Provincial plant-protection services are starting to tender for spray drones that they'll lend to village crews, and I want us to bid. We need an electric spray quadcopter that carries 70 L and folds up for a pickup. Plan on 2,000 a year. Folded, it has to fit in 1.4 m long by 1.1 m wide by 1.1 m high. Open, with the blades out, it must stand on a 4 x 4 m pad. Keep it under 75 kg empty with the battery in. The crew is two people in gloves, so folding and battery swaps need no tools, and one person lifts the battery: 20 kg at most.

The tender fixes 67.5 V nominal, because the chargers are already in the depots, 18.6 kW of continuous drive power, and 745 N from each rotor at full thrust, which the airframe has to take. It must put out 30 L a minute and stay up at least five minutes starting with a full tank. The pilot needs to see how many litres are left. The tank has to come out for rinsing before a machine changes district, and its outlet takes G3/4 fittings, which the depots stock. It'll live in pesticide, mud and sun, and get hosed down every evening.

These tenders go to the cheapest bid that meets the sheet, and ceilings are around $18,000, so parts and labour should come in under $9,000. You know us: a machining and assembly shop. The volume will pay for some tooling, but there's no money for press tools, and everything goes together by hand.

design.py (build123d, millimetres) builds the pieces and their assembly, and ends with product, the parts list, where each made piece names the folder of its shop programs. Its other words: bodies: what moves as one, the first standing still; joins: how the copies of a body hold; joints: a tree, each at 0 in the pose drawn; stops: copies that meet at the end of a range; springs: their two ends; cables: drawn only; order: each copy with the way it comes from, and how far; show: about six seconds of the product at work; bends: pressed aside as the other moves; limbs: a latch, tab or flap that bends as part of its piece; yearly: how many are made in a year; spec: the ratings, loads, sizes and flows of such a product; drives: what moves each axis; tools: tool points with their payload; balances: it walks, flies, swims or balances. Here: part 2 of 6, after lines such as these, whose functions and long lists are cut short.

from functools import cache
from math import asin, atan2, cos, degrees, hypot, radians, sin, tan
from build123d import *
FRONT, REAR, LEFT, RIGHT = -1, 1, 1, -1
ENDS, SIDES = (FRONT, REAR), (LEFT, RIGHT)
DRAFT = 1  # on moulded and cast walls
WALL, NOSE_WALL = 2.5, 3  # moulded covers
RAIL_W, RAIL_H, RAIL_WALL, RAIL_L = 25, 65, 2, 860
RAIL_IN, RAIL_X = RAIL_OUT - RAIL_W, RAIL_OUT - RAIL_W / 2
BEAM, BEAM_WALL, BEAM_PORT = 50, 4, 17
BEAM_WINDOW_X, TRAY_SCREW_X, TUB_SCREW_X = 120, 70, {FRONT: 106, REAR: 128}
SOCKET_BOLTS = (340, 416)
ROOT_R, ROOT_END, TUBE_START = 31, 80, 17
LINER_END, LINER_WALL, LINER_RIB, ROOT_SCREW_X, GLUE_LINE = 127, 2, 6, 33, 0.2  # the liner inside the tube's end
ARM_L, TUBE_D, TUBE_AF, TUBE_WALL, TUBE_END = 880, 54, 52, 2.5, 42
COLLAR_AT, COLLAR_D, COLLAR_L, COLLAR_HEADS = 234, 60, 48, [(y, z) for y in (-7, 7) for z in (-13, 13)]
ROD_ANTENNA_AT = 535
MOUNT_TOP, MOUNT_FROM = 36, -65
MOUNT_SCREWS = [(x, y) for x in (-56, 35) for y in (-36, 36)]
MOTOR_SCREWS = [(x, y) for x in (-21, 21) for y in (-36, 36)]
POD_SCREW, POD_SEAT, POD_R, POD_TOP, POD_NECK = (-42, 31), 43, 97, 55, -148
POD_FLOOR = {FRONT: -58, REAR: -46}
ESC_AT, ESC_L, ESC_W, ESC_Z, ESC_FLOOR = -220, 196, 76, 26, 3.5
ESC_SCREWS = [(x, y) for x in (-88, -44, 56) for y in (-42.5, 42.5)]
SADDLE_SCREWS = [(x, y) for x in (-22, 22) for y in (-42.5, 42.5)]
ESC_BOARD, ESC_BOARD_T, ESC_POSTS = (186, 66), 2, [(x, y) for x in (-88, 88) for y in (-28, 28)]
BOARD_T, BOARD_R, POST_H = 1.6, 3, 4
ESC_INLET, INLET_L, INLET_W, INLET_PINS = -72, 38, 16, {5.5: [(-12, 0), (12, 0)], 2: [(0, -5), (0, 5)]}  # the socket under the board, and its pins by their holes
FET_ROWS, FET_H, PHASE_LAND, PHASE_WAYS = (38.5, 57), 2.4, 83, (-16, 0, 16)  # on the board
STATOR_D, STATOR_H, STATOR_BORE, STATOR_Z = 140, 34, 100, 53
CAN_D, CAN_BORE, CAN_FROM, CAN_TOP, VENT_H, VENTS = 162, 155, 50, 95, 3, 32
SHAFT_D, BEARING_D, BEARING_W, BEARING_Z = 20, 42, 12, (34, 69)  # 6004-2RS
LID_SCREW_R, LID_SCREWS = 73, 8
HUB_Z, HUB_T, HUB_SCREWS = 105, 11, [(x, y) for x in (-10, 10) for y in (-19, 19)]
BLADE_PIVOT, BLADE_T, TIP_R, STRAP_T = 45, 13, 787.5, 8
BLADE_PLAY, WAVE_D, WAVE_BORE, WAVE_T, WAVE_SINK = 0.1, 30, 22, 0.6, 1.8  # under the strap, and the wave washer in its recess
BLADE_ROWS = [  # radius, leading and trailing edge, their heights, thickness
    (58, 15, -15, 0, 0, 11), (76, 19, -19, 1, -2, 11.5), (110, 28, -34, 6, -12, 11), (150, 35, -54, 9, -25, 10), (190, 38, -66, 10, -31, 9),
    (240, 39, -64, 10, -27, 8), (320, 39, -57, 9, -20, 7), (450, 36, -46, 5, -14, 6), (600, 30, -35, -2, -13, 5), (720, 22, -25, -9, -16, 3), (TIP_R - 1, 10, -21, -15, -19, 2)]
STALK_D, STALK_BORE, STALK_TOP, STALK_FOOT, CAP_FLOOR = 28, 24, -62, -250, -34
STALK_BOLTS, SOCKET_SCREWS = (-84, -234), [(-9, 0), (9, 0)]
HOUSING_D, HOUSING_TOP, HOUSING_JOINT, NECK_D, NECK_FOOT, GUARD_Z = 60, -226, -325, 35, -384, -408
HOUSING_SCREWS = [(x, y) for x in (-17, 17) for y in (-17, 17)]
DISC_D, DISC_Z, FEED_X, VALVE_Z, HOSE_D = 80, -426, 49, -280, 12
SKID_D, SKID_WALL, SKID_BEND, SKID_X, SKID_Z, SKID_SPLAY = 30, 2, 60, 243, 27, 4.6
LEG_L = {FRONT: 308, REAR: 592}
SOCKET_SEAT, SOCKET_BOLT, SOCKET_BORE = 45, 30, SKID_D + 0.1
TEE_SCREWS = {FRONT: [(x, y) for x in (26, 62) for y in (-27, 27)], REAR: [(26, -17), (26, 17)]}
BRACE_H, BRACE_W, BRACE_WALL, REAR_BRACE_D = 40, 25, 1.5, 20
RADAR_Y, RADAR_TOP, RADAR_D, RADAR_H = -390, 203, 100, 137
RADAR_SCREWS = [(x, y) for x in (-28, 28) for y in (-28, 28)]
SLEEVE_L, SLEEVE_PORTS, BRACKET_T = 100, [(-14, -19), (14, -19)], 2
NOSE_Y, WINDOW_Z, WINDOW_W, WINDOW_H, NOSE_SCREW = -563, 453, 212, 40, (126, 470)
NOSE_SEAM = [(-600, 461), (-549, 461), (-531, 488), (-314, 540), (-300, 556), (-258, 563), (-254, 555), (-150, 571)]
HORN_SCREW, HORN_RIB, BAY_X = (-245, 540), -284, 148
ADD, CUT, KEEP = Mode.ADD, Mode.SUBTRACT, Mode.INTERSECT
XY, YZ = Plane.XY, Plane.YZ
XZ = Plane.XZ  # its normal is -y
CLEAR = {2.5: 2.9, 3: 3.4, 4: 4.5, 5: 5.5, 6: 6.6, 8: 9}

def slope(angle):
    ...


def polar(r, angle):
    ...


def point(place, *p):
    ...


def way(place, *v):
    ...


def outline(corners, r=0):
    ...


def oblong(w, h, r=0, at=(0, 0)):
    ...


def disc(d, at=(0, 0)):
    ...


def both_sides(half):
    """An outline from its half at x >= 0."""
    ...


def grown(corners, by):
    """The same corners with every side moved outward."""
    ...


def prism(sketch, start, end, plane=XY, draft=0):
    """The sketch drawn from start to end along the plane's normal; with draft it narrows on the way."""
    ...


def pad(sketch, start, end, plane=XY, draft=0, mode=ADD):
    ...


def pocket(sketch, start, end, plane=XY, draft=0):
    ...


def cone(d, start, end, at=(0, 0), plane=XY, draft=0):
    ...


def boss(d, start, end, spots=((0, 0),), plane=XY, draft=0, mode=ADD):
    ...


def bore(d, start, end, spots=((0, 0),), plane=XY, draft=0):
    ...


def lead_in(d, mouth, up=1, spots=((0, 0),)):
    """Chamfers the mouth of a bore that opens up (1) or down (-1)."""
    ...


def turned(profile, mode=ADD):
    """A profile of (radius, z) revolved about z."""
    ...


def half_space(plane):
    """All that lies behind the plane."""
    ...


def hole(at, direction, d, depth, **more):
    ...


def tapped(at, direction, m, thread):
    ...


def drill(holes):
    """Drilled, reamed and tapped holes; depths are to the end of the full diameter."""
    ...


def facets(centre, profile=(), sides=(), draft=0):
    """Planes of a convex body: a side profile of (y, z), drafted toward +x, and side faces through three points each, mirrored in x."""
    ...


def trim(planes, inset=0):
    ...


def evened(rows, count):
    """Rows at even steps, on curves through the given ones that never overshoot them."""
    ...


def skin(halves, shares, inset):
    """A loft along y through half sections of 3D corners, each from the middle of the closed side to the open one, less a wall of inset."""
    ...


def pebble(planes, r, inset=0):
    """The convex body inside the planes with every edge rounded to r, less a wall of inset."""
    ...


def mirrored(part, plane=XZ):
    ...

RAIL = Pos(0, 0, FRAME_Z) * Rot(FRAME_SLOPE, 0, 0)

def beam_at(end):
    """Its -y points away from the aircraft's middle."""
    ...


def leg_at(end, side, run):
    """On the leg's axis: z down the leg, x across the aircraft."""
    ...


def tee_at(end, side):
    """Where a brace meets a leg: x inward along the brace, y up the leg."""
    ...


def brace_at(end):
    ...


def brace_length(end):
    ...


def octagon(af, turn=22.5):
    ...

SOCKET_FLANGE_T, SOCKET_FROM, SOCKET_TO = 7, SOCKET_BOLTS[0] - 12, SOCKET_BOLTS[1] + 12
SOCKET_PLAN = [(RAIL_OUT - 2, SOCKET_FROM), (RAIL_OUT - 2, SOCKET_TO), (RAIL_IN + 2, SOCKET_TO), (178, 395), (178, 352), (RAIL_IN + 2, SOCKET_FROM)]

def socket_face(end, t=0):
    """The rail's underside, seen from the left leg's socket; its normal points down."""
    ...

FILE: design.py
def socket_spot(end, x, u):
    return point(leg_at(end, LEFT, LEG_L[end]).inverse() * RAIL, x, end * u, -RAIL_H / 2)


def socket_core():
    with BuildPart() as p:
        boss(SKID_D - 0.05, SOCKET_SEAT, 0, draft=0.55)
        boss(SKID_D - 5, 1, -90, draft=0.55)
    return p.part


@cache
def socket_casting(end):
    """A slanted tube on a flange; z runs down the leg from the tube's end."""
    with BuildPart() as p:
        pad(outline([tuple(socket_spot(end, *c))[:2] for c in SOCKET_PLAN], 5), -90, 40, draft=0.55)
        add(half_space(socket_face(end, SOCKET_FLANGE_T)), mode=KEEP)
        boss(SKID_D + 7, SOCKET_SEAT, -70, draft=-0.8)
        add(half_space(socket_face(end)), mode=CUT)
        add(socket_core(), mode=CUT)
    return p.part


def socket_holes(end):
    down = socket_face(end).z_dir
    return [tapped(socket_spot(end, RAIL_X, u), down, 6, 12) for u in SOCKET_BOLTS] + [hole((20, 0, SOCKET_BOLT), (-1, 0, 0), CLEAR[5], 41)]


@cache
def make_socket(end, side):
    if side == RIGHT:
        return mirrored(make_socket(end, LEFT), YZ)
    with BuildPart() as p:
        add(socket_casting(end))
        bore(SOCKET_BORE, 0, SOCKET_SEAT)
        lead_in(SOCKET_BORE, SOCKET_SEAT)
        drill(socket_holes(end))
    return p.part


TEE_GAP, TEE_BOSS = 0.4, 10


def tee_tubes(end, wall=0):
    """Leg and brace as the tee grips them."""
    lean = way(tee_at(end, LEFT).inverse() * leg_at(end, LEFT, 1), 0, 0, -1)
    leg = Plane((0, 0, 0), z_dir=lean)
    half, reach = (32 if end == FRONT else 28) + (0 if wall else 9), (72 if end == FRONT else 52) + (0 if wall else 9)
    if end == FRONT:
        flat, lean = BRACE_H / 2 + wall, 0.25
        brace = prism(outline(both_sides([(flat + lean, 0), (flat, BRACE_W / 2 + wall, 1 + wall)])), 2 * wall, reach, YZ)
    else:
        brace = cone(REAR_BRACE_D + 2 * wall, 2 * wall, reach, plane=YZ)
    return [cone(SKID_D + 2 * wall, -half, half, plane=leg), brace]


@cache
def make_tee(end, cap):
    """Half of a split clamp: the cap takes the screws' heads, the base their threads."""
    with BuildPart() as p:
        add(tee_tubes(end, 3))
        add(half_space(XY.offset(TEE_GAP)), mode=CUT)
        x, y = TEE_SCREWS[end][-1]
        pad(outline(both_sides([(y + 3, 10), (y + 3, x + 4, 3)])).rotate(Axis.Z, -90), TEE_GAP, 3.4)
        boss(9.5, TEE_GAP, TEE_BOSS, TEE_SCREWS[end], draft=DRAFT)
        add(tee_tubes(end), mode=CUT)
        bore(4.5 if cap else 3.4, TEE_BOSS, 0, TEE_SCREWS[end], draft=0.55)
    return p.part if cap else mirrored(p.part, XY)


SLEEVE_SCREWS = [(x, 0) for x in (-40, 40)]
BRACE_HOLES = [hole((*at, BRACE_W / 2), (0, 0, -1), 3.3, 4) for at in SLEEVE_SCREWS]


def make_front_brace():
    half = brace_length(FRONT) / 2
    with BuildPart() as p:
        pad(oblong(BRACE_H, BRACE_W, BRACE_WALL), -half, half, YZ)
        pocket(oblong(BRACE_H - 2 * BRACE_WALL, BRACE_W - 2 * BRACE_WALL), -half, half, YZ)
        drill(BRACE_HOLES)
    return p.part


def make_rear_brace():
    half = brace_length(REAR) / 2
    with BuildPart() as p:
        boss(REAR_BRACE_D, -half, half, plane=YZ)
        bore(REAR_BRACE_D - 2 * BRACE_WALL, -half, half, plane=YZ)
    return p.part


FOOT_W, FOOT_PARTING = 38, 9


def foot_cradle():
    r = SKID_D / 2 + 0.05
    return prism(outline([(-r - 0.3, 14), (-r, -r, r - 0.2), (r, -r, r - 0.2), (r + 0.3, 14)]), -30, 30, Plane((0, 0, 0), x_dir=(0, 0, -1), z_dir=(1, 0, 0)))


def make_foot():
    """A rubber shoe that straddles the skid; y is up."""
    with BuildPart() as p:
        pad(oblong(48, FOOT_W, 3), FOOT_PARTING, SKID_Z - 1.5, XZ, DRAFT)
        add(prism(outline([(-24, -FOOT_PARTING), (24, -FOOT_PARTING), (23.8, -5), (0, 13, 8), (-23.8, -5)]), -FOOT_W / 2, FOOT_W / 2) & prism(oblong(48, FOOT_W, 3), FOOT_PARTING, -14, XZ, DRAFT))
        add(foot_cradle(), mode=CUT)
        bore(CLEAR[5], -FOOT_W, FOOT_W)
    return p.part


LAMP_SADDLE, LAMP_SCREWS = (58, 36, 3), [(x, y) for x in (-24, 24) for y in (-10, 10)]


def make_lamp_strap():
    with BuildPart() as p:
        boss(SKID_D + 6, -18, 18, plane=XZ)
        add(half_space(XY.offset(-0.5)), mode=KEEP)
        pad(oblong(*LAMP_SADDLE), -0.5, -4.5, draft=DRAFT)
        bore(SKID_D, -20, 20, plane=XZ)
        bore(CLEAR[4], 0, -6, LAMP_SCREWS)
    return p.part


def sleeve_section():
    """Extruded round the front brace, with two screw ports behind it."""
    w, h = BRACE_H / 2 + 0.2, BRACE_W / 2 + 0.2
    shell = outline(both_sides([(w + 2.5, h + 2.5, 3), (w + 2.5, -24, 4), (9, -24, 2), (9, -h - 2.5, 1)]))
    return Face(shell.outer_wire(), [f.outer_wire() for f in (oblong(2 * w, 2 * h, 0.5), *(disc(4.2, at) for at in SLEEVE_PORTS))])


SLEEVE_HOLES = [tapped((s * SLEEVE_L / 2, *at), (-s, 0, 0), 5, 14) for s in SIDES for at in SLEEVE_PORTS] + [hole((*at, BRACE_W / 2 + 3), (0, 0, -1), 4.5, 4) for at in SLEEVE_SCREWS]


def make_radar_sleeve():
    with BuildPart() as p:
        pad(sleeve_section(), -SLEEVE_L / 2, SLEEVE_L / 2, YZ)
        drill(SLEEVE_HOLES)
    return p.part


RADAR = Pos(0, RADAR_Y, RADAR_TOP)
BRACKET_R, BRACKET_L, BRACKET_PORT = 2, 116, 20


def on_bracket(*spots):
    return [(*tuple(point(RADAR.inverse() * brace_at(FRONT), 0, *at[:2]))[1:], *at[2:]) for at in spots]


def bracket_bolts():
    return on_bracket(*SLEEVE_PORTS)


BRACKET_CHEEK = [(58, 4), (58, 16, 4), (36, 18, 10), *on_bracket((22, -30, 8), (22, -13, 4), (-22, -13, 4)), (-58, 20, 10), (-58, 4)]


def make_radar_bracket():
    inner, outer = SLEEVE_L / 2, SLEEVE_L / 2 + BRACKET_T
    with BuildPart() as p:
        pad(outline(both_sides([(outer, 0, BRACKET_R + BRACKET_T), (outer, 100), (inner, 100), (inner, BRACKET_T, BRACKET_R)])), -BRACKET_L, BRACKET_L, XZ)
        pad([(58, -1), *BRACKET_CHEEK, (-58, -1)], -60, 60, YZ, mode=KEEP)
        bore(CLEAR[5], -60, 60, bracket_bolts(), YZ)
        bore(CLEAR[4], 0, BRACKET_T, RADAR_SCREWS)
        bore(BRACKET_PORT, 0, BRACKET_T)
    return p.part


# ---------------------------------------------------------------- arms

def tube_section(wall=0):
    """An octagon whose corners are rounded to one circle."""
    return (outline(octagon(TUBE_AF + 2 * wall)) & disc(TUBE_D + 2 * wall)).face()


def make_arm_tube():
    with BuildPart() as p:
        pad(tube_section(), TUBE_START - ARM_L, TUBE_END, YZ)
        pocket(tube_section(-TUBE_WALL), TUBE_START - ARM_L, TUBE_END, YZ)
        pocket(inlet_plan(3, ESC_AT + ESC_INLET), 0, 30)
        bore(CLEAR[5], -30, 30, [(ROOT_SCREW_X - ARM_L, 0)])
        bore(STALK_PORT, 0, -30, [(0, 0), (ROD_ANTENNA_AT - ARM_L, 0)])
    return p.part

def make_collar():
    """Rubber, stretched over the tube where the stowage clip takes it."""
    with BuildPart() as p:
        turned([(0, -COLLAR_L / 2), (COLLAR_D / 2 - 0.3, -COLLAR_L / 2, 1), (COLLAR_D / 2, 0), (COLLAR_D / 2 - 0.3, COLLAR_L / 2, 1), (0, COLLAR_L / 2)])
        pocket(tube_section(), -COLLAR_L / 2, COLLAR_L / 2)
        for side in SIDES:
            pocket(oblong(1.6, 1, at=(side * COLLAR_D / 2, 0)), -COLLAR_L / 2, COLLAR_L / 2)
            for y, z in COLLAR_HEADS:
                pocket(disc(7, (y, z)) - disc(4.6, (y, z)), side * (COLLAR_D / 2 - 2), side * COLLAR_D, YZ)
    return p.part


FLAT = TUBE_AF / 2
FLAT_HALF = FLAT * slope(22.5)
LAND_FROM, LAND_Z = 29, 26


def mount_section():
    """Extruded: a deck for the motor over a seat for the tube's three upper flats."""
    leg = 11
    return outline(both_sides([(POD_SEAT, MOUNT_TOP, 1), (POD_SEAT, LAND_Z, 1), (LAND_FROM, LAND_Z, 2), (FLAT_HALF + leg + 3.5, FLAT - leg + 3.5, 1), (FLAT_HALF + leg, FLAT - leg, 1), (FLAT_HALF, FLAT, 1)]))


SPIGOT_D, SPIGOT_H, MOUNT_WINDOW = 50, 2, 36


def mount_holes():
    holes = [hole((*at, MOUNT_TOP), (0, 0, -1), CLEAR[6], 11) for at in MOTOR_SCREWS] + [tapped((*at, MOUNT_TOP), (0, 0, -1), 5, 12) for at in MOUNT_SCREWS]
    return holes + [tapped((POD_SCREW[0], s * POD_SEAT, POD_SCREW[1]), (0, -s, 0), 4, 9) for s in SIDES]


def make_motor_mount():
    with BuildPart() as p:
        pad(mount_section(), MOUNT_FROM, TUBE_END, YZ)
        bore(SPIGOT_D + 0.1, MOUNT_TOP, MOUNT_TOP - SPIGOT_H)
        lead_in(SPIGOT_D + 0.1, MOUNT_TOP)
        bore(MOUNT_WINDOW, MOUNT_TOP, 0)
        drill(mount_holes())
    return p.part


CAP_EAR, CAP_SIDE = (0, 8), FLAT + 5.2


def cap_section():
    low, high = CAP_EAR
    return outline(both_sides([(FLAT_HALF, -FLAT, 1), (FLAT + 0.2, -FLAT_HALF + 0.2, 1), (FLAT + 0.2, high, 1), (POD_SEAT - 1, high, 1), (POD_SEAT - 1, low, 1), (CAP_SIDE, low, 0.5),
                               (CAP_SIDE, -FLAT_HALF - 3, 3), (FLAT_HALF + 2, -FLAT - 5, 1), (FLAT_HALF + 2, CAP_FLOOR, 1)]))


def cap_holes():
    holes = [hole((*at, CAP_EAR[0]), (0, 0, 1), CLEAR[5], 9) for at in MOUNT_SCREWS] + [hole((0, 0, CAP_FLOOR), (0, 0, 1), STALK_PORT, 9)]
    return holes + [tapped((*at, CAP_FLOOR), (0, 0, 1), 4, 10) for at in SOCKET_SCREWS]


def make_mount_cap():
    with BuildPart() as p:
        pad(cap_section(), MOUNT_FROM, TUBE_END, YZ)
        drill(cap_holes())
    return p.part


STALK_SOCKET_D, STALK_SOCKET_FOOT, STALK_GROOVES, STALK_GROOVE_W, STALK_PORT = 44, -100, (22, 6), 4, 8


POD_TIP, PANEL_SINK = Plane((0, POD_R - 3, -48), x_dir=(1, -slope(1.5), 0), z_dir=(slope(1.5), 1, -5 / 88)), 1.5


POD_SLITS = ((-18, 2), (2, -5))


def pod_scoop(inset):
    """Runs on from the keel's flank into the neck."""
    edge = outline(grown([(30, -70, 5), (30, 17, 40), (-70, 18, 60), (-108, 6, 10), (-48, -70, 5)], inset))
    return prism(edge, 20, 110, YZ, -4) - half_space(Plane((79, 0, 0), z_dir=(1, -0.3, -0.3)).offset(-inset))


@cache
def pod_body(end, inset=0):
    """Half of the pod: x across the arm, y outward. A barrel round the motor, scooped by its keel, and a neck over the tube."""
    floor, i = POD_FLOOR[end], inset
    keel = facets((0, 0, 0), sides=[((POD_R, 0, 21), (POD_R, 9, 21), (54, 0, -58)), ((0, 0, floor), (0, 9, floor), (50, 0, floor + 1.5))])[::2]
    keel += facets((0, 0, 0), [(-15, floor), (-70, -39), (-300, 200), (300, 200), (200, floor + 16), (30, floor)], draft=1.5)[0:5:4]
    neck = facets((0, -90, 0), [(POD_NECK, -40), (POD_NECK, 26), (-110, 65), (-84, 65), (-30, 40), (-30, -43)],
                  [((39, POD_NECK, 0), (39, POD_NECK, 9), (78, -56, 0)), ((30, POD_NECK, -38), (40, POD_NECK, 0), (52, -56, -40)), ((34, -110, 62), (52, -110, 36), (60, -56, 62))], 1.5)
    prow = facets((0, 50, 0), [(20, -66), (POD_R - 3, -48), (POD_R + 2, 40), (POD_R - 4, POD_TOP + 1), (20, POD_TOP + 1)],
                  [((48, POD_R + 2, 40), (38, POD_R - 3, -48), (78, 58, 40)), ((78, 0, 40), (78, 9, 40), (64, 0, -48)), ((48, POD_R - 8, POD_TOP), (72, 54, POD_TOP), (78, 58, 40))], 1.5)
    with BuildPart() as p:
        turned([(0, -70), (70 - i, -70), (POD_R - i, -18, 90 - i), (POD_R - i, 42, 14 - i), (88 - i, POD_TOP), (88 - i, POD_TOP + i), (0, POD_TOP + i)][: 7 if i else 5] + [(0, POD_TOP)] * (not i))
        trim([Plane((0, POD_R - 11, 0), z_dir=(0, 1, 0))], i)
        add(pebble(prow, 9, i))
        trim(keel, i)
        trim([POD_TIP.offset(-PANEL_SINK)] * bool(i), i)
        add(pebble(neck, 6, i))
        add(pod_scoop(i), mode=CUT)
        if end == REAR:
            turned([(0, floor + 8), (46 - i, floor + 8), (STALK_SOCKET_D / 2 + 4 - i, -67 - i), (0, -67 - i)])
    return p.part


def pod_openings(end):
    """For the motor, the tube, the controller, and for the stalk and its hose on the rear pods, for a drain on the front ones."""
    tools = [cone(CAN_D + 9.2, 44, 80), cone(TUBE_D + 1, 130, 160, plane=XZ), prism([(-160, 25), (-120, 25), (-120, 80), (-160, 80)], -70, 70, YZ)]
    return tools + ([cone(STALK_SOCKET_D + 1, -50, -80), cone(16, -30, -70, (0, 60))] if end == REAR else [cone(8, -50, -70)])


POD_SEAM, POD_WELL = YZ.offset(0.1), Plane((0, *POD_SCREW), x_dir=(0, 1, 0), z_dir=(1, 0, 0))


def pod_well():
    return cone(8.4, POD_SEAT + 3, 110, plane=POD_WELL, draft=-0.6)


def pod_panel():
    """The arched panel sunk in the tip."""
    return prism(outline(both_sides([(36, 20), (28, -14, 20), (25, -56, 12)])), -PANEL_SINK, 60, POD_TIP, draft=-6)


@cache
def make_pod(end, side):
    if side == RIGHT:
        return mirrored(make_pod(end, LEFT), YZ)
    with BuildPart() as p:
        add(pod_body(end))
        add(pod_body(end, WALL), mode=CUT)
        add(cone(12.4, POD_SEAT, 100, plane=POD_WELL, draft=-0.6) & pod_body(end, WALL / 2))
        add([*pod_openings(end), pod_well(), pod_panel(), *(prism(oblong(1.6, 14, at=at), 60, 100, YZ, -0.6) for at in POD_SLITS)], mode=CUT)
        bore(CLEAR[4], POD_SEAT - 1, POD_SEAT + 4, plane=POD_WELL)
        split(bisect_by=POD_SEAM, keep=Keep.TOP)
    return p.part


# ---------------------------------------------------------------- speed controller

ESC_LOW, ESC_HIGH, ESC_TOP, ESC_STEP = 24, 38, 42, -6
FET_BAR, GAP_PAD, PHASE_D = (7, 62), 1, 7.5
ESC_BOARD_TOP = ESC_FLOOR + POST_H + ESC_BOARD_T
PHASE_Z, PHASE_GRIP = ESC_BOARD_TOP + PHASE_D / 2, 0.2  # the leads' axis, and how far the clamp squeezes them
PHASE_CLAMP_X, PHASE_CLAMP_T = 122, 3
PHASE_SCREWS = [(PHASE_CLAMP_X, y) for y in (-28, 28)]
LIGHT_STEP, LIGHT_SHELF, LIGHT_X, LIGHT_WINDOW = -86, 23, -92, (6, 44)


def inlet_plan(play=0, x=ESC_INLET):
    return oblong(INLET_L + play, INLET_W + play, 6 + play / 2, (x, 0))


def inlet_pins():
    return {d: [(ESC_INLET + x, y) for x, y in spots] for d, spots in INLET_PINS.items()}


def lug_plan(at, d):
    x, y = at
    return oblong(d, d + 6, d / 2 - 0.5, (x, y - 3 * y / abs(y)))


def fet_bar(x):
    """Takes the heat of one row of transistors, through a soft pad."""
    return oblong(*FET_BAR, 1, (x, 0))


@cache
def esc_base_casting():
    with BuildPart() as p:
        pad(oblong(ESC_L, ESC_W, 4), 0, ESC_FLOOR, draft=DRAFT)
        for at in ESC_SCREWS + SADDLE_SCREWS:
            pad(lug_plan(at, 9), 0, ESC_FLOOR, draft=DRAFT)
        boss(8, ESC_FLOOR, ESC_FLOOR + 4, [(x, y * 1.005) for x, y in SADDLE_SCREWS], draft=2)
        boss(7, ESC_FLOOR, ESC_FLOOR + POST_H, ESC_POSTS, draft=2)
        for x in FET_ROWS:
            pad(fet_bar(x), ESC_FLOOR, ESC_FLOOR + POST_H - GAP_PAD, draft=2)
        pad(oblong(2 * (PHASE_CLAMP_X - ESC_L / 2), 66, 4, (PHASE_CLAMP_X - 19, 0)), 0, ESC_FLOOR, draft=DRAFT)  # a tongue under the phase leads
        pad(oblong(4, 56, at=(PHASE_CLAMP_X, 0)), ESC_FLOOR, ESC_BOARD_TOP, draft=2)
        boss(7.5, ESC_FLOOR, PHASE_Z - PHASE_GRIP, PHASE_SCREWS, draft=2)
        pocket(inlet_plan(0.6), ESC_FLOOR, 0, draft=DRAFT)
    return p.part


def esc_base_holes():
    holes = [hole((*at, 0), (0, 0, 1), CLEAR[3], ESC_FLOOR + 1) for at in ESC_SCREWS] + [tapped((*at, 0), (0, 0, 1), 4, 10) for at in SADDLE_SCREWS]
    return holes + [tapped((*at, 0), (0, 0, 1), 3, 9) for at in ESC_POSTS] + [tapped((*at, PHASE_Z - PHASE_GRIP), (0, 0, -1), 3, 7) for at in PHASE_SCREWS]


def make_esc_base():
    with BuildPart() as p:
        add(esc_base_casting())
        drill(esc_base_holes())
    return p.part


def esc_body(inset=0):
    with BuildPart() as p:
        pad(oblong(ESC_L - 2 * inset, ESC_W - 3 - 2 * inset, 4 - inset), ESC_FLOOR - inset, ESC_HIGH - inset, draft=DRAFT)
        pocket([(ESC_STEP - inset, ESC_HIGH + 1), (ESC_STEP + 0.5 - inset, ESC_LOW - inset), (ESC_L, ESC_LOW - inset), (ESC_L, ESC_HIGH + 1)], -50, 50, XZ)
        pocket([(LIGHT_STEP + inset, ESC_HIGH + 1), (LIGHT_STEP - 0.5 + inset, LIGHT_SHELF - inset), (-ESC_L, LIGHT_SHELF - inset), (-ESC_L, ESC_HIGH + 1)], -50, 50, XZ)
    return p.part


def phase_notches():
    r, top = PHASE_D / 2 + 0.5, ESC_BOARD_TOP + PHASE_D + 1
    return [prism(outline([(y - r - 0.4, 0), (y + r + 0.4, 0), (y + r, top, r - 0.3), (y - r, top, r - 0.3)]), ESC_L / 2 - 5, ESC_L / 2 + 1, YZ) for y in PHASE_WAYS]


@cache
def esc_case_casting():
    """Tall over the capacitors; low and finned over the transistors, which two bars inside reach."""
    with BuildPart() as p:
        add(esc_body())
        add([prism(oblong(2.8, ESC_W, at=(7.5 * k, 0)), ESC_FLOOR, ESC_TOP, draft=DRAFT) for k in range(13)])
        add([prism(oblong(2.8, ESC_W, at=(-14 - 7.5 * k, 0)), ESC_FLOOR, ESC_HIGH - 1, draft=DRAFT) for k in range(9)])
        add([prism(oblong(2.6, 8, at=(-21.5 - 11 * k, y)), ESC_HIGH, ESC_TOP - 1, draft=3) for k in range(5) for y in (-24, -8, 8, 24)])
        add([prism(oblong(w, ESC_W - 8, 1, (x, 0)), ESC_HIGH, ESC_TOP - 1, draft=3) for x, w in ((-10, 4), (LIGHT_STEP + 4, 4))])
        add([prism(lug_plan(at, 9.2), ESC_FLOOR, 22, draft=DRAFT) for at in ESC_SCREWS])
        add(esc_body(2), mode=CUT)
        for x in FET_ROWS:
            pad(fet_bar(x), ESC_LOW - 1, ESC_BOARD_TOP + FET_H + GAP_PAD, draft=2)
        add(phase_notches(), mode=CUT)
        pocket(oblong(*LIGHT_WINDOW, 2, (LIGHT_X, 0)), LIGHT_SHELF - 2, LIGHT_SHELF, draft=2)
    return p.part


ESC_CASE_HOLES = [tapped((*at, ESC_FLOOR), (0, 0, 1), 3, 9) for at in ESC_SCREWS]


def make_esc_case():
    with BuildPart() as p:
        add(esc_case_casting())
        drill(ESC_CASE_HOLES)
    return p.part


def make_light_lens():
    """A frosted hood on the case's shelf, over the board's red and green lamps."""
    with BuildPart() as p:
        pad(oblong(10.6, 70, 3, (LIGHT_X, 0)), LIGHT_SHELF, ESC_TOP - 2, draft=DRAFT)
        fillet(p.faces().sort_by(Axis.Z)[-1].edges(), 2)
        pocket(oblong(6.6, 66, 1, (LIGHT_X, 0)), LIGHT_SHELF, ESC_TOP - 4, draft=DRAFT)
    return p.part


def make_phase_clamp():
    """Holds the three leads down on the controller's tongue, 7 mm under the bell's rim, and keeps their plugs from backing out."""
    with BuildPart() as p:
        pad(oblong(10, 66, 3), 0, PHASE_CLAMP_T, draft=DRAFT)
        boss(PHASE_D + 2 * PHASE_CLAMP_T, -5, 5, [(y, 0) for y in PHASE_WAYS], YZ)
        pad(oblong(10, 66, 3), 0, 10, draft=DRAFT, mode=KEEP)
        bore(PHASE_D, -6, 6, [(y, 0) for y in PHASE_WAYS], YZ)
        bore(CLEAR[3], 0, PHASE_CLAMP_T, [(0, y) for _, y in PHASE_SCREWS])
    return p.part


def bare_board(size, posts, holes, thickness=BOARD_T):
    """holes: their places, by diameter."""
    with BuildPart() as p:
        pad(oblong(*size, BOARD_R), 0, thickness)
        for d, spots in {3.2: posts, **holes}.items():
            bore(d, 0, thickness, spots)
    return p.part


def make_esc_board():
    return bare_board(ESC_BOARD, ESC_POSTS, inlet_pins(), ESC_BOARD_T)


SADDLE_L, SADDLE_TOP = 58, ESC_Z - 0.5


def saddle_seat(wall=0):
    flat = FLAT + wall
    return outline(both_sides([(flat * slope(22.5), -flat, 1 + wall), (flat, -flat * slope(22.5), 1 + wall), (flat + 0.7, SADDLE_TOP + (not wall))]))


def make_esc_saddle():
    """Two straps under the tube, which draw the controller down on its top flat."""
    with BuildPart() as p:
        pad(saddle_seat(3), -SADDLE_L, SADDLE_L, YZ)
        pad(oblong(SADDLE_L + 2, 96), SADDLE_TOP, SADDLE_TOP - 3.5)
        pad(oblong(SADDLE_L, 95, 4), SADDLE_TOP, -40, draft=DRAFT, mode=KEEP)
        pocket(saddle_seat(), -SADDLE_L, SADDLE_L, YZ)
        pocket(outline([(-10, -40), (10, -40), (9, 10, 8.5), (-9, 10, 8.5)]), -50, 50, XZ)
        bore(CLEAR[4], SADDLE_TOP, SADDLE_TOP - 4, SADDLE_SCREWS)
    return p.part


# ---------------------------------------------------------------- motor and propeller

STOCK = 0.6  # left on a casting for the lathe
BEARING_SEAT = BEARING_D - 0.02  # N7 for C3 bearings, with retaining compound
BASE_D, STATOR_SEAT, BASE_TOP, LIP_Z = 104, STATOR_BORE - 0.04, STATOR_Z + STATOR_H, BEARING_Z[1] + BEARING_W
TOWER_D, BASE_FLOOR, BASE_RIBS, DRAIN_D = 52, MOUNT_TOP + 3.5, (0, 90, 180, 270), 5


def base_room():
    return cone(STATOR_BORE - 6, BASE_TOP + 1, BASE_FLOOR, draft=DRAFT)


def base_pins():
    return [cone(4.6, MOUNT_TOP - STOCK, STATOR_Z - 5, at, draft=1.5) for at in MOTOR_SCREWS]


@cache
def motor_base_casting():
    low, r = MOUNT_TOP - SPIGOT_H - STOCK, BEARING_D / 2
    with BuildPart() as p:
        turned([(0, low), (SPIGOT_D / 2 + STOCK, low), (SPIGOT_D / 2 + STOCK + 0.1, MOUNT_TOP - STOCK), (BASE_D / 2 + STOCK + 0.3, MOUNT_TOP - STOCK), (BASE_D / 2 + STOCK, STATOR_Z + STOCK),
                (STATOR_BORE / 2 + STOCK + 0.2, STATOR_Z + STOCK), (STATOR_BORE / 2 + 0.4, BASE_TOP), (0, BASE_TOP)])
        add(base_room(), mode=CUT)
        boss(TOWER_D, MOUNT_TOP + 3, BASE_TOP, draft=DRAFT)
        add([Rot(0, 0, a) * prism(oblong(25, 3.4, at=(36, 0)), MOUNT_TOP + 3, LIP_Z - 6, draft=DRAFT) for a in BASE_RIBS])
        add([Rot(0, 0, degrees(atan2(y, x))) * prism(oblong(13, 11, 4, (hypot(x, y) + 1, 0)), MOUNT_TOP + 3, STATOR_Z - 5, draft=2) for x, y in MOTOR_SCREWS])
        add(base_pins(), mode=CUT)
        turned([(0, low), (r - 0.3, low), (r - 0.8, LIP_Z - STOCK), (18, LIP_Z - STOCK), (17.7, BASE_TOP), (0, BASE_TOP)], CUT)
    return p.part


BASE_HOLES = [tapped((*at, MOUNT_TOP), (0, 0, 1), 6, 14) for at in MOTOR_SCREWS]
BASE_HOLES += [hole((*polar(BASE_D / 2, rib + a), BASE_FLOOR + DRAIN_D / 2 + 0.2), (*polar(-1, rib + a), 0), DRAIN_D, 7) for rib in BASE_RIBS for a in (-8, 8)]  # drains, on both sides of each rib


def make_motor_base():
    low, r, seat = MOUNT_TOP - SPIGOT_H, BEARING_SEAT / 2, STATOR_SEAT / 2
    with BuildPart() as p:
        add(motor_base_casting())
        turned([(0, LIP_Z), (r, LIP_Z), (r, low + 0.5), (r + 0.5, low), (SPIGOT_D / 2, low), (SPIGOT_D / 2, MOUNT_TOP), (BASE_D / 2, MOUNT_TOP), (BASE_D / 2, STATOR_Z), (seat, STATOR_Z),
                (seat, BASE_TOP - 0.8), (seat - 0.8, BASE_TOP), (seat - 0.8, BASE_TOP + 1), (60, BASE_TOP + 1), (60, 20), (0, 20)], CUT)
        drill(BASE_HOLES)
    return p.part


SPACER_L = BEARING_Z[1] - BEARING_Z[0] - BEARING_W
SPACERS = {"outer": (BEARING_D - 0.2, 37), "inner": (25, SHAFT_D + 0.2)}


def make_spacer(which):
    with BuildPart() as p:
        boss(SPACERS[which][0], 0, SPACER_L)
        bore(SPACERS[which][1], 0, SPACER_L)
    return p.part


WEB_Z, HUB_BOSS_D = CAN_TOP - 3, 58
SPOKE_W, SPOKE_FOOT, SPOKES = 4.5, BASE_TOP + 2, (-20, 20, 160, 200)  # ribs inside the hub's boss, by their angles from the blades' line


def lid_screws():
    return [polar(LID_SCREW_R, 360 * k / LID_SCREWS) for k in range(LID_SCREWS)]


def bell_room():
    with BuildPart() as p:
        turned([(0, CAN_FROM - 1), (CAN_BORE / 2 - 0.3, CAN_FROM - 1), (CAN_BORE / 2 - 0.8, BASE_TOP - STOCK), (CAN_BORE / 2 - 2, BASE_TOP - STOCK), (CAN_BORE / 2 - 2.2, WEB_Z),
                (HUB_BOSS_D / 2 - 3, WEB_Z), (HUB_BOSS_D / 2 - 3.3, HUB_Z - 3.5), (0, HUB_Z - 3.5)])
    return p.part


@cache
def bell_casting():
    """The rotor's can; vanes on its web make a fan that draws air up through the windings, and a skirt over the bearing tower slings water clear.
    Ribs tie the shaft's tube to the wall of the hub's boss and to its screw bosses."""
    r = CAN_D / 2
    with BuildPart() as p:
        turned([(0, CAN_FROM), (r, CAN_FROM), (r - 0.45, CAN_TOP), (HUB_BOSS_D / 2 + 0.3, CAN_TOP), (HUB_BOSS_D / 2, HUB_Z + STOCK), (0, HUB_Z + STOCK)])
        add(bell_room(), mode=CUT)
        turned([(TOWER_D / 2 + 0.3, LIP_Z + 1), (TOWER_D / 2 + 2.3, LIP_Z + 1), (TOWER_D / 2 + 2.6, WEB_Z), (TOWER_D / 2, WEB_Z)])
        turned([(0, LIP_Z - STOCK), (13, LIP_Z - STOCK), (13.6, HUB_Z - 3), (0, HUB_Z - 3)])
        add([Rot(0, 0, degrees(atan2(y, x))) * prism(oblong(16, 9, 4.4, (hypot(x, y) + 2, 0)), HUB_Z - 3, WEB_Z + 0.2, draft=2) & cone(HUB_BOSS_D - 2, WEB_Z, HUB_Z) for x, y in HUB_SCREWS])
        add([Rot(0, 0, a) * prism(oblong(16, SPOKE_W, at=((SHAFT_D + HUB_BOSS_D) / 4, 0)), HUB_Z - 3, SPOKE_FOOT, draft=3) for a in SPOKES])
        add([Rot(0, 0, degrees(atan2(y, x))) * prism(oblong(6, SPOKE_W, at=(hypot(x, y) - 7, 0)), HUB_Z - 3, WEB_Z + 0.2, draft=3) for x, y in HUB_SCREWS])
        boss(7.5, WEB_Z + 0.5, WEB_Z - 3, lid_screws(), draft=3)
        boss(7.5, CAN_TOP, CAN_TOP + VENT_H, lid_screws(), draft=3)
        add([Rot(0, 0, 360 * k / VENTS) * prism(oblong(15, 3.4, at=(r - 8.2, 0)), CAN_TOP, CAN_TOP + VENT_H, draft=3) for k in range(VENTS)])
        bore(24, WEB_Z, CAN_TOP, [polar(48, 22.5 + 45 * k) for k in range(8)], draft=3)
        bore(SHAFT_D - 0.8, LIP_Z - 1, HUB_Z + 1, draft=DRAFT)
    return p.part


BELL_HOLES = [tapped((*at, HUB_Z), (0, 0, -1), 5, 16) for at in HUB_SCREWS] + [tapped((*at, CAN_TOP + VENT_H), (0, 0, -1), 3, 10) for at in lid_screws()]
BELL_HOLES += [hole((*polar(CAN_D / 2, a), CAN_TOP - 6), (*polar(-1, a), 0), 2.5, 6) for a in (22.5, 112.5, 202.5, 292.5)]  # drains
BELL_BORE = SHAFT_D - 0.04


def make_bell():
    with BuildPart() as p:
        add(bell_casting())
        turned([(0, CAN_FROM), (CAN_BORE / 2 + 0.5, CAN_FROM), (CAN_BORE / 2, CAN_FROM + 0.5), (CAN_BORE / 2, BASE_TOP), (70, BASE_TOP), (70, LIP_Z), (BELL_BORE / 2, LIP_Z),
                (BELL_BORE / 2, HUB_Z), (40, HUB_Z), (40, HUB_Z + 2), (0, HUB_Z + 2)], CUT)
        drill(BELL_HOLES)
    return p.part


def bell_lid_profile():
    z, r = CAN_TOP + VENT_H, CAN_D / 2 - 0.5
    return [(r, z), (r - 0.1, z + 2, 0.8), (64, z + 2), (HUB_BOSS_D / 2 + 1, z + 6), (HUB_BOSS_D / 2 + 1, z + 4), (64, z)]


def make_bell_lid():
    with BuildPart() as p:
        turned(bell_lid_profile())
        bore(CLEAR[3], CAN_TOP, HUB_Z, lid_screws())
    return p.part


SHAFT_HEAD, SHAFT_END = (28, 20), BEARING_Z[0] + 0.3
SHAFT_HOLE = tapped((0, 0, SHAFT_END), (0, 0, 1), 6, 14)


def shaft_profile():
    r, head, top = SHAFT_D / 2, SHAFT_HEAD[0] / 2, HUB_Z + SHAFT_HEAD[1]
    return [(r - 0.8, SHAFT_END), (r, SHAFT_END + 0.8), (r, HUB_Z), (head, HUB_Z), (head, top)]


def make_motor_shaft():  # its head pilots the hub
    with BuildPart() as p:
        turned([(0, SHAFT_END), *shaft_profile(), (0, HUB_Z + SHAFT_HEAD[1])])
        drill([SHAFT_HOLE])
    return p.part


HUB_R, EAR_R, HUB_PILOT = 30, 20, SHAFT_HEAD[0] + 0.1
HUB_PLAN = both_sides([(0, HUB_R + 1, 60), (BLADE_PIVOT + EAR_R, EAR_R - 4, 15), (BLADE_PIVOT + EAR_R, 4 - EAR_R, 15), (0, -HUB_R - 1, 60)])
HUB_HOLES = [hole((*at, HUB_T), (0, 0, -1), CLEAR[5], HUB_T + 1) for at in HUB_SCREWS] + [tapped((s * BLADE_PIVOT, 0, HUB_T), (0, 0, -1), 8, HUB_T + 3) for s in SIDES]


def make_hub():
    with BuildPart() as p:
        pad(HUB_PLAN, 0, HUB_T)
        bore(HUB_PILOT, 0, HUB_T)
        lead_in(HUB_PILOT, 0, -1)
        drill(HUB_HOLES)
    return p.part


STRAP_PLAN = [(x * (BLADE_PIVOT + 19), y * 19, 18.5) for x, y in ((1, -1), (1, 1), (-1, 1), (-1, -1))]
STRAP_RECESS, STRAP_WINDOW, STRAP_SINK, STRAP_HOLE = (2 * BLADE_PIVOT + 22, 22, 10.5), (58, 13, 6), 1, 8.2
WAVE_SEAT_D = WAVE_D + 0.6


def make_strap():
    with BuildPart() as p:
        pad(STRAP_PLAN, 0, STRAP_T)
        pocket(oblong(*STRAP_RECESS), STRAP_T, STRAP_T - STRAP_SINK)
        pocket(oblong(*STRAP_WINDOW), 0, STRAP_T)
        for d, depth in ((STRAP_HOLE, STRAP_T), (WAVE_SEAT_D, WAVE_SINK)):
            bore(d, 0, depth, [(s * BLADE_PIVOT, 0) for s in SIDES])
    return p.part


def aerofoil(radius, lead, trail, z_lead, z_trail, thick):
    """A cambered section that fills out to an oval at the root."""
    camber, oval = min(0.04 * (lead - trail), (radius - BLADE_ROWS[0][0]) / 25), max(0, 1 - (radius - BLADE_ROWS[0][0]) / 70)
    spots = []
    for k in range(17):
        turn = radians(22.5 * k)
        t = (1 + cos(turn)) / 2
        half = thick / 2 * sin(turn) * (oval + (1 - oval) * 1.5 * (1 - 0.8 * t)) + 0.4 * (1 - k / 8) * t
        spots.append(Vector(radius - BLADE_PIVOT, lead + (trail - lead) * t, BLADE_T / 2 + z_lead + (z_trail - z_lead) * t + 4 * camber * t * (1 - t) + half))
    return Wire([Edge.make_spline(spots, parameters=list(range(17))), Edge.make_line(spots[-1], spots[0])])


@cache
def make_blade(turn):
    """turn is +1 for clockwise, seen from above."""
    if turn > 0:
        return mirrored(make_blade(-1))
    with BuildPart() as p:
        add(Solid.make_loft([aerofoil(*row) for row in evened(BLADE_ROWS, 30)]))
        boss(44, 0, BLADE_T)
        bore(12.1, 0, BLADE_T)
    return p.part


# ---------------------------------------------------------------- atomizer

def stalk_socket_profile():
    r, z = STALK_SOCKET_D / 2, STALK_SOCKET_FOOT
    grooves = [(r - sunk, z + at + up) for at in STALK_GROOVES for sunk, up in ((0, STALK_GROOVE_W), (1.5, STALK_GROOVE_W), (1.5, 0), (0, 0))]
    return [(r, CAP_FLOOR), *grooves, (r, z + 1), (r - 1, z)]


STALK_SOCKET_FLOOR = CAP_FLOOR - 5
STALK_SOCKET_HOLES = [hole((*at, CAP_FLOOR), (0, 0, -1), CLEAR[4], 6) for at in SOCKET_SCREWS] + [hole((STALK_SOCKET_D / 2, 0, STALK_BOLTS[0]), (-1, 0, 0), 3.6, 10)]


def make_stalk_socket():
    r = STALK_D / 2
    with BuildPart() as p:
        turned([(STALK_PORT / 2, CAP_FLOOR), *stalk_socket_profile(), (r + 0.05, STALK_SOCKET_FOOT), (r + 0.05, STALK_TOP), (r - 0.5, STALK_TOP), (r - 0.5, STALK_SOCKET_FLOOR), (STALK_PORT / 2, STALK_SOCKET_FLOOR)])
        drill(STALK_SOCKET_HOLES)
    return p.part


STALK_HOLES = [hole((STALK_D / 2, 0, z), (-1, 0, 0), 2.8, 4) for z in STALK_BOLTS]


def make_stalk():
    with BuildPart() as p:
        boss(STALK_D, STALK_TOP, STALK_FOOT)
        bore(STALK_BORE, STALK_TOP, STALK_FOOT)
        drill(STALK_HOLES)
    return p.part


VALVE_PAD, FLUTE_FOOT = HOUSING_D / 2 + 1, HOUSING_JOINT + 16
VALVE_LEAD, VALVE_SCREWS = VALVE_Z + 12, [(y, VALVE_Z) for y in (-10.8, 10.8)]


def flutes(width, start, end, draft):
    """Open outward, one at each of the housing's screws."""
    return [Rot(0, 0, degrees(atan2(y, x))) * prism(oblong(24, width, width / 2 - 0.8, (hypot(x, y) + 12 - width / 2, 0)), start, end, draft=draft) for x, y in HOUSING_SCREWS]


def housing_flutes():
    return flutes(6.4, FLUTE_FOOT, HOUSING_TOP, -0.55)


def housing_room():
    r = HOUSING_D / 2 - WALL
    with BuildPart() as p:
        turned([(0, HOUSING_JOINT - 1), (r, HOUSING_JOINT - 1), (r - 1.2, STALK_FOOT), (19, STALK_FOOT + 8), (17, STALK_FOOT + 8), (16.8, STALK_FOOT - 2.5), (0, STALK_FOOT - 2.5)])
    return p.part

@cache
def housing_moulding():
    """Covers the motor's leads and carries the valve; four flutes lead down to its screws."""
    r = HOUSING_D / 2
    with BuildPart() as p:
        turned([(0, HOUSING_JOINT), (r, HOUSING_JOINT), (r - 1.2, STALK_FOOT + 1.2, 4), (17.6, STALK_FOOT + 13), (17.3, HOUSING_TOP), (0, HOUSING_TOP)])
        for y, z in VALVE_SCREWS:
            pad(oblong(7, 6.8, 1, (VALVE_PAD - 3.1, y)), HOUSING_JOINT, z + 10, draft=0.6)
        add(housing_room() - flutes(10.6, HOUSING_JOINT - 1, HOUSING_TOP, -0.55), mode=CUT)
        add(housing_flutes(), mode=CUT)
        bore(2.9, HOUSING_JOINT, FLUTE_FOOT - 2.5, HOUSING_SCREWS, draft=0.6)
        bore(STALK_D + 0.1, STALK_FOOT, HOUSING_TOP, draft=-0.55)
        bore(STALK_D - 6, STALK_FOOT, STALK_FOOT - 3)
    return p.part


HOUSING_HOLES = [hole((VALVE_PAD + 1, *at), (-1, 0, 0), 2.3, 9) for at in VALVE_SCREWS] + [hole((19, 0, STALK_BOLTS[1]), (-1, 0, 0), 3.6, 7), hole((VALVE_PAD, 0, VALVE_LEAD), (-1, 0, 0), 4, 6)]


def make_atomizer_housing():
    with BuildPart() as p:
        add(housing_moulding())
        drill(HOUSING_HOLES)
    return p.part


SPRAY_NOSE_D, NECK_SEAT, NECK_SEAT_FOOT, NECK_SEAT_TOP = 28, 28.02, NECK_FOOT + 4.5, NECK_FOOT + 13  # the bored seat that centres the motor's nose
SPRAY_MOTOR_SCREWS, NECK_STEP, NECK_PILOT = [(0, -9.5), (0, 9.5)], HOUSING_JOINT - 24, 12


def neck_room():
    with BuildPart() as p:
        turned([(0, HOUSING_JOINT + 1), (HOUSING_D / 2 - 1.5, HOUSING_JOINT + 1), (HOUSING_D / 2 - 1.7, HOUSING_JOINT - 11), (HOUSING_D / 2 - 4.7, HOUSING_JOINT - 11), (HOUSING_D / 2 - 5, NECK_STEP + WALL),
                (NECK_D / 2 - 2, NECK_STEP + WALL), (NECK_D / 2 - 2.6, NECK_SEAT_TOP + 2), (SPRAY_NOSE_D / 2 - 0.4, NECK_SEAT_TOP), (SPRAY_NOSE_D / 2 - 0.55, NECK_FOOT + WALL), (0, NECK_FOOT + WALL)])
    return p.part


def neck_wells():
    return flutes(7.4, HOUSING_JOINT - 4, NECK_STEP - 1, -0.6)


@cache
def neck_casting():
    """Cast, to carry off the motor's heat."""
    r = HOUSING_D / 2 + 1
    with BuildPart() as p:
        turned([(0, HOUSING_JOINT), (r, HOUSING_JOINT), (r - 0.2, HOUSING_JOINT - 13.5), (r - 3.2, HOUSING_JOINT - 13.5), (r - 3.5, NECK_STEP, 2), (NECK_D / 2 + 0.5, NECK_STEP), (NECK_D / 2 - 0.2, NECK_FOOT), (0, NECK_FOOT)])
        pad(oblong(2.6, 8, at=(r - 1, 0)), HOUSING_JOINT, HOUSING_JOINT - 3)  # a flat for the gate
        add(neck_room() - flutes(11, HOUSING_JOINT + 1, NECK_STEP, -0.6), mode=CUT)
        add(neck_wells(), mode=CUT)
        bore(3.8, HOUSING_JOINT, HOUSING_JOINT - 5, HOUSING_SCREWS)
        bore(NECK_PILOT, NECK_FOOT, NECK_FOOT + 3)
        bore(CLEAR[3], NECK_FOOT, NECK_FOOT + 3, SPRAY_MOTOR_SCREWS)
    return p.part


def make_atomizer_neck():
    with BuildPart() as p:
        add(neck_casting())
        bore(NECK_SEAT, NECK_SEAT_FOOT, NECK_SEAT_TOP + 2)
    return p.part


FEED_D, FEED_BORE, FEED_TOP, FEED_FOOT = 12, 10, VALVE_Z - 14, -386
SPOUT_TILT, SPOUT_STEM = 20, 10
SPOUT_RUN = Plane((FEED_X, 0, FEED_FOOT - 4), x_dir=(0, 1, 0), z_dir=(-cos(radians(SPOUT_TILT)), 0, -sin(radians(SPOUT_TILT))))
GALLERY_R, GALLERY_FOOT, SHAFT_WAY = 15.1, GUARD_Z - 2, 9.4
JETS, JET_D, JET_R, FEED_RING_T = 16, 2.2, 13.3, 2  # 15 L a minute leave them at 4 m/s


def guard_profile():
    r = NECK_D / 2
    return [(0, NECK_FOOT), (r - 0.2, NECK_FOOT), (r + 0.1, GUARD_Z), (28.5, GUARD_Z), (DISC_D / 2 - 0.1, DISC_Z + 3.5), (DISC_D / 2, DISC_Z + 2.5), (DISC_D / 2 - 2.2, DISC_Z + 2.5),
            (27.5, GALLERY_FOOT), (0, GALLERY_FOOT)]


def gallery():
    return cone(2 * GALLERY_R, GALLERY_FOOT, NECK_FOOT - WALL, draft=0.6)


@cache
def guard_moulding():
    """A fixed cone on four spokes over the disc. In its collar a gallery leads the liquid round the shaft's tube; its roof keeps the motor dry."""
    with BuildSketch() as gaps:
        Circle(26.5)
        Circle(NECK_D / 2 + 1, mode=CUT)
        add([Rot(0, 0, a) * oblong(60, 4) for a in (45, 135)], mode=CUT)
    with BuildPart() as p:
        turned(guard_profile())
        for gap in gaps.faces():
            pocket(gap, GUARD_Z, GALLERY_FOOT)
        add(gallery(), mode=CUT)
        boss(SHAFT_WAY + 4.6, NECK_FOOT - WALL, GALLERY_FOOT, draft=0.6)
        boss(6.8, NECK_FOOT - WALL, GALLERY_FOOT, SPRAY_MOTOR_SCREWS, draft=0.6)
        boss(NECK_PILOT - 0.2, NECK_FOOT, NECK_FOOT + 2)
        bore(SHAFT_WAY, NECK_FOOT + 2, GALLERY_FOOT, draft=-0.55)
        bore(CLEAR[3] - 0.1, NECK_FOOT, GALLERY_FOOT, SPRAY_MOTOR_SCREWS, draft=-0.55)
    return p.part


GUARD_INLET = hole(SPOUT_RUN.offset(30).origin, SPOUT_RUN.z_dir, SPOUT_STEM - 0.2, 8.5, ream=SPOUT_STEM)


def make_disc_guard():
    with BuildPart() as p:
        add(guard_moulding())
        drill([GUARD_INLET])
    return p.part


def make_feed_ring():
    """Shuts the gallery from below; its jets wet the disc evenly all round, inside the vanes."""
    with BuildPart() as p:
        boss(NECK_D, 0, FEED_RING_T)
        bore(SHAFT_WAY + 0.6, 0, FEED_RING_T)
        bore(CLEAR[3], 0, FEED_RING_T, SPRAY_MOTOR_SCREWS)
        bore(JET_D, 0, FEED_RING_T, [polar(JET_R, 360 * (k + 0.5) / JETS) for k in range(JETS)])
    return p.part


SPRAY_SHAFT_D, SPRAY_END_D, SPRAY_FLAT, SPRAY_SHOULDER = 8, 6, 0.5, DISC_Z + 10
DISC_T, DISC_PILOT, DISC_FLANGE, DISC_SCREWS = 2, 10, (22, 4), [polar(8, 120 * k) for k in range(3)]
DISC_FOOT = DISC_Z - DISC_T


def d_flat(play=0):
    return (disc(SPRAY_END_D + play) & oblong(10, 10, at=((SPRAY_END_D + play) / 2 - SPRAY_FLAT - 5, 0))).face()


def disc_hub_profile():
    """From the shaft's shoulder down."""
    r, top = DISC_FLANGE[0] / 2, DISC_Z + DISC_FLANGE[1]
    return [(6, SPRAY_SHOULDER), (6, top), (r, top), (r, DISC_Z), (DISC_PILOT / 2 - 0.03, DISC_Z), (DISC_PILOT / 2 - 0.03, DISC_FOOT + 0.3), (DISC_PILOT / 2 - 0.33, DISC_FOOT)]


DISC_HUB_HOLES = [tapped((*at, DISC_Z), (0, 0, 1), 3, DISC_FLANGE[1] + 1) for at in DISC_SCREWS]


def make_disc_hub():
    """Clamped against the shaft's shoulder and driven by its flat; three screws drive the disc."""
    with BuildPart() as p:
        turned([(0, SPRAY_SHOULDER), *disc_hub_profile(), (0, DISC_FOOT)])
        pocket(d_flat(0.04), DISC_FOOT, SPRAY_SHOULDER)
        drill(DISC_HUB_HOLES)
    return p.part


def make_disc():
    """Radial vanes fling the liquid off the rim."""
    with BuildPart() as p:
        boss(DISC_D - 2, DISC_FOOT, DISC_Z)
        add([Rot(0, 0, 10 * k) * prism(oblong(20, 1.2, at=(DISC_D / 2 - 12, 0)), DISC_Z, DISC_Z + 1.6) for k in range(36)])
        bore(DISC_PILOT + 0.1, DISC_FOOT, DISC_Z)
        bore(CLEAR[3], DISC_FOOT, DISC_Z, DISC_SCREWS)
    return p.part


def make_feed_pipe():
    with BuildPart() as p:
        boss(FEED_D, FEED_TOP, FEED_FOOT)
        bore(FEED_BORE, FEED_TOP, FEED_FOOT)
    return p.part


# ---------------------------------------------------------------- covers

NOSE_ROWS = [  # y, crown z, then (x, z) of the hump's edge, the valley, the shoulder and the cheek's top
    (-566, 486, 82, 485, 94, 481, 113, 481, 154, 475), (-548, 524, 88, 522, 100, 511, 121, 515, 173, 490), (-523, 560, 97, 558, 110, 544, 133, 550, 200, 505),
    (-491, 584, 108, 584, 121, 570, 148, 576, 233, 521), (-459, 596, 119, 600, 132, 588, 161, 594, 255, 538), (-419, 602, 131, 611, 144, 603, 174, 610, 261, 556),
    (-378, 604, 140, 616, 154, 613, 183, 618, 248, 568), (-330, 610, 146, 624, 163, 624, 187, 626, 235, 578), (-270, 620, 148, 634, 165, 634, 192, 636, 232, 588), (-200, 630, 148, 645, 165, 645, 196, 647, 231, 598)]
CHIN_ROWS = [(-566, 425, 132, 426, 150, 438), (-541, 401, 122, 404, 156, 422), (-500, 367, 108, 368, 180, 416), (-446, 364, 116, 365, 214, 414), (-415, 398, 144, 399, 236, 417), (-340, 420, 170, 421, 233, 432)]
CHEEK_LEAN, CHIN_END = 4, -347
LEDGE = (70, -357, 590)  # on each side of the battery's nose


def seam_z(y):
    (y0, z0), (y1, z1) = next((a, b) for a, b in zip(NOSE_SEAM, NOSE_SEAM[1:]) if a[0] <= y <= b[0])
    return z0 + (z1 - z0) * (y - y0) / (y1 - y0)


def nose_front(down=False):
    """The flat face round the window, drafted away from the seam."""
    return Plane((0, NOSE_Y, NOSE_SEAM[0][1]), z_dir=(0, -1, slope(-1.5 if down else 1.5)))


@cache
def nose_body(inset=0):
    halves = []
    for y, crown, *c in evened(NOSE_ROWS, 25):
        foot = c[7] - 60
        halves.append([Vector(0, y, crown), *(Vector(x, y, z) for x, z in zip(c[::2], c[1::2])), Vector(c[6] + 60 * slope(CHEEK_LEAN), y, foot - inset)])
    with BuildPart() as p:
        add(skin(halves, [(0.8, 0.8), (0.06, 0.3), (0.3, 0.2), (0.2, 0.08), (0.08, 0.12), (0, 0)], inset))
        trim([nose_front(), Plane((0, -209, 575), z_dir=(0, 66, 31)), Plane((0, -209, 575), z_dir=(0, 1, 0.03))], inset)
        bay = both_sides([(0, -392), (BAY_X, -372, 22), (BAY_X, -150)])
        ledges = [prism(oblong(120 - 2 * inset, 80 - 2 * inset, 6 - inset, (side * (LEDGE[0] + 60), LEDGE[1] - 40)), LEDGE[2] - inset, 530, draft=-1.5) for side in SIDES]
        add(prism(outline(grown([(0, -392, 600), *bay[1:]], inset)), 540, 680, draft=-1.5) - ledges, mode=CUT)
    return p.part


def above_seam(drop=0):
    return prism([*((y, z - drop) for y, z in NOSE_SEAM), (-150, 700), (-600, 700)], -300, 300, YZ)


def window_plan(play=0):
    return oblong(WINDOW_W + play, WINDOW_H + play, 19, (0, WINDOW_Z))


def window_way():
    return prism(window_plan(0.6), -NOSE_Y - 8, -NOSE_Y + 5, XZ)


def rail_top(lift=0):
    return Plane(RAIL * Pos(0, 0, RAIL_H / 2 + lift))


def nose_clearances():
    """Notches over the corners, the rails and the battery plug's tails."""
    corner = outline([(-448, 440), (-445, 538, 10), (-335, 540), (-318, 561, 4), (-300, 562), (-296, 440)])
    leads = prism(outline(both_sides([(25, 530), (24, 570, 4)])), 380, 404, XZ)
    return [prism(corner, side * 222, side * 300, YZ) for side in SIDES] + [prism(oblong(600, 200, at=(0, -230)), 0.5, -60, rail_top()), leads]


@cache
def nose_cover_moulding():
    with BuildPart() as p:
        add(nose_body())
        add([prism(oblong(8, 4, 1, (side * 234, HORN_RIB)), 550, 596, draft=1.5).split(Plane((side * 238, 0, 556), z_dir=(side, 0, 0.22)), Keep.BOTTOM) for side in SIDES])
        add(nose_body(NOSE_WALL), mode=CUT)
        add(above_seam(), mode=KEEP)
        add([window_way(), *nose_clearances()], mode=CUT)
        for side in SIDES:
            add(prism(oblong(2.2, 14, at=(side * (RAIL_IN - 1.3), HORN_SCREW[0])), HORN_SCREW[1] - 7, 650, draft=-0.55) & nose_body(WALL / 2))
    return p.part


NOSE_HOLES = [hole((side * NOSE_SCREW[0], NOSE_Y, NOSE_SCREW[1]), (0, 1, 0), 3.2, 4) for side in SIDES] + [hole((side * RAIL_IN, *HORN_SCREW), (-side, 0, 0), CLEAR[4], 5) for side in SIDES]


def make_nose_cover():
    with BuildPart() as p:
        add(nose_cover_moulding())
        drill(NOSE_HOLES)
    return p.part


@cache
def chin_body(inset=0):
    halves, cheeks = [], evened(NOSE_ROWS, 25)
    for (y, floor, *c), cheek in zip(evened([*CHIN_ROWS, (NOSE_ROWS[-1][0], 430, 170, 431, 226, 442)], 25)[:17], cheeks):
        seam = seam_z(max(y, -531)) - 0.3 * max(-531 - y, 0)
        x = cheek[-2] + (cheek[-1] - seam) * slope(CHEEK_LEAN)
        lean = max((x - c[2]) / (seam - c[3]), 0.04)
        halves.append([Vector(0, y, floor), Vector(c[0], y, c[1]), Vector(x - lean * (seam - c[3]), y, c[3]), Vector(x + 25 * lean, y, seam + 25 + inset)])
    with BuildPart() as p:
        add(skin(halves, [(0.8, 0.8), (0.08, 0.15), (0.12, 0.1), (0, 0)], inset))
        trim([nose_front(down=True), Plane((0, CHIN_END, 0), z_dir=(0, 1, 0))][: 1 if inset else 2], inset)
    return p.part


def tub_screws(end):
    """On the beam's underside."""
    return [point(beam_at(end), s * TUB_SCREW_X[end], 0, -BEAM / 2 - 0.5) for s in SIDES]


def beam_underside(end, drop=0):
    return Plane(beam_at(end) * Pos(0, 0, -BEAM / 2 - drop))


def tub_wells(end):
    return [cone(9.4, s.Z - 5, s.Z - 130, (s.X, s.Y), draft=-DRAFT) for s in tub_screws(end)]


def tub_posts(end, body):
    """Hollow posts up to the beam, for screws from below."""
    for s in tub_screws(end):
        add(cone(13.6, s.Z + 3, s.Z - 130, (s.X, s.Y), draft=-DRAFT).split(beam_underside(end), Keep.BOTTOM) & body)
    add(tub_wells(end), mode=CUT)
    for s in tub_screws(end):
        bore(4.8, s.Z - 8, s.Z + 3, [(s.X, s.Y)])


GROUND_UNIT, GROUND_EYES, EYE_L = Pos(0, -516, 396), ((-66, 40), (0, 26), (66, 40)), 26  # on the chin's sloping front, ahead of the brace
GROUND_SCREWS = [(side * 30, 0) for side in SIDES]


def chin_openings():
    """For the legs, the corners, and the ground unit's camera and two height sensors."""
    tools = [prism(oblong(48, 110, 14, (side * 210, -372)), 380, 470) for side in SIDES]
    tools += [prism(outline([(-448, 560), (-445, 444, 20), (-300, 432), (-300, 560)]), side * 200, side * 300, YZ) for side in SIDES]
    return tools + [GROUND_UNIT * prism(oblong(w, EYE_L, 4, (x, 0)), 5, -40, draft=-DRAFT) for x, w in GROUND_EYES]


@cache
def make_chin():
    with BuildPart() as p:
        add(chin_body())
        add(chin_body(WALL), mode=CUT)
        add([above_seam(), window_way(), *chin_openings()], mode=CUT)
        tub_posts(FRONT, chin_body(WALL / 2))
        for at in GROUND_SCREWS:
            add(GROUND_UNIT * cone(6.5, 6, -30, at, draft=-DRAFT) & chin_body(WALL / 2))
            add(GROUND_UNIT * cone(2.3, 6, -3, at), mode=CUT)
    return p.part


WINDOW = Plane((0, NOSE_Y + 3.9, 0), x_dir=(1, 0, 0), z_dir=(0, -1, 0))
CAMERA_SCREWS = [(s * 60, WINDOW_Z) for s in SIDES]
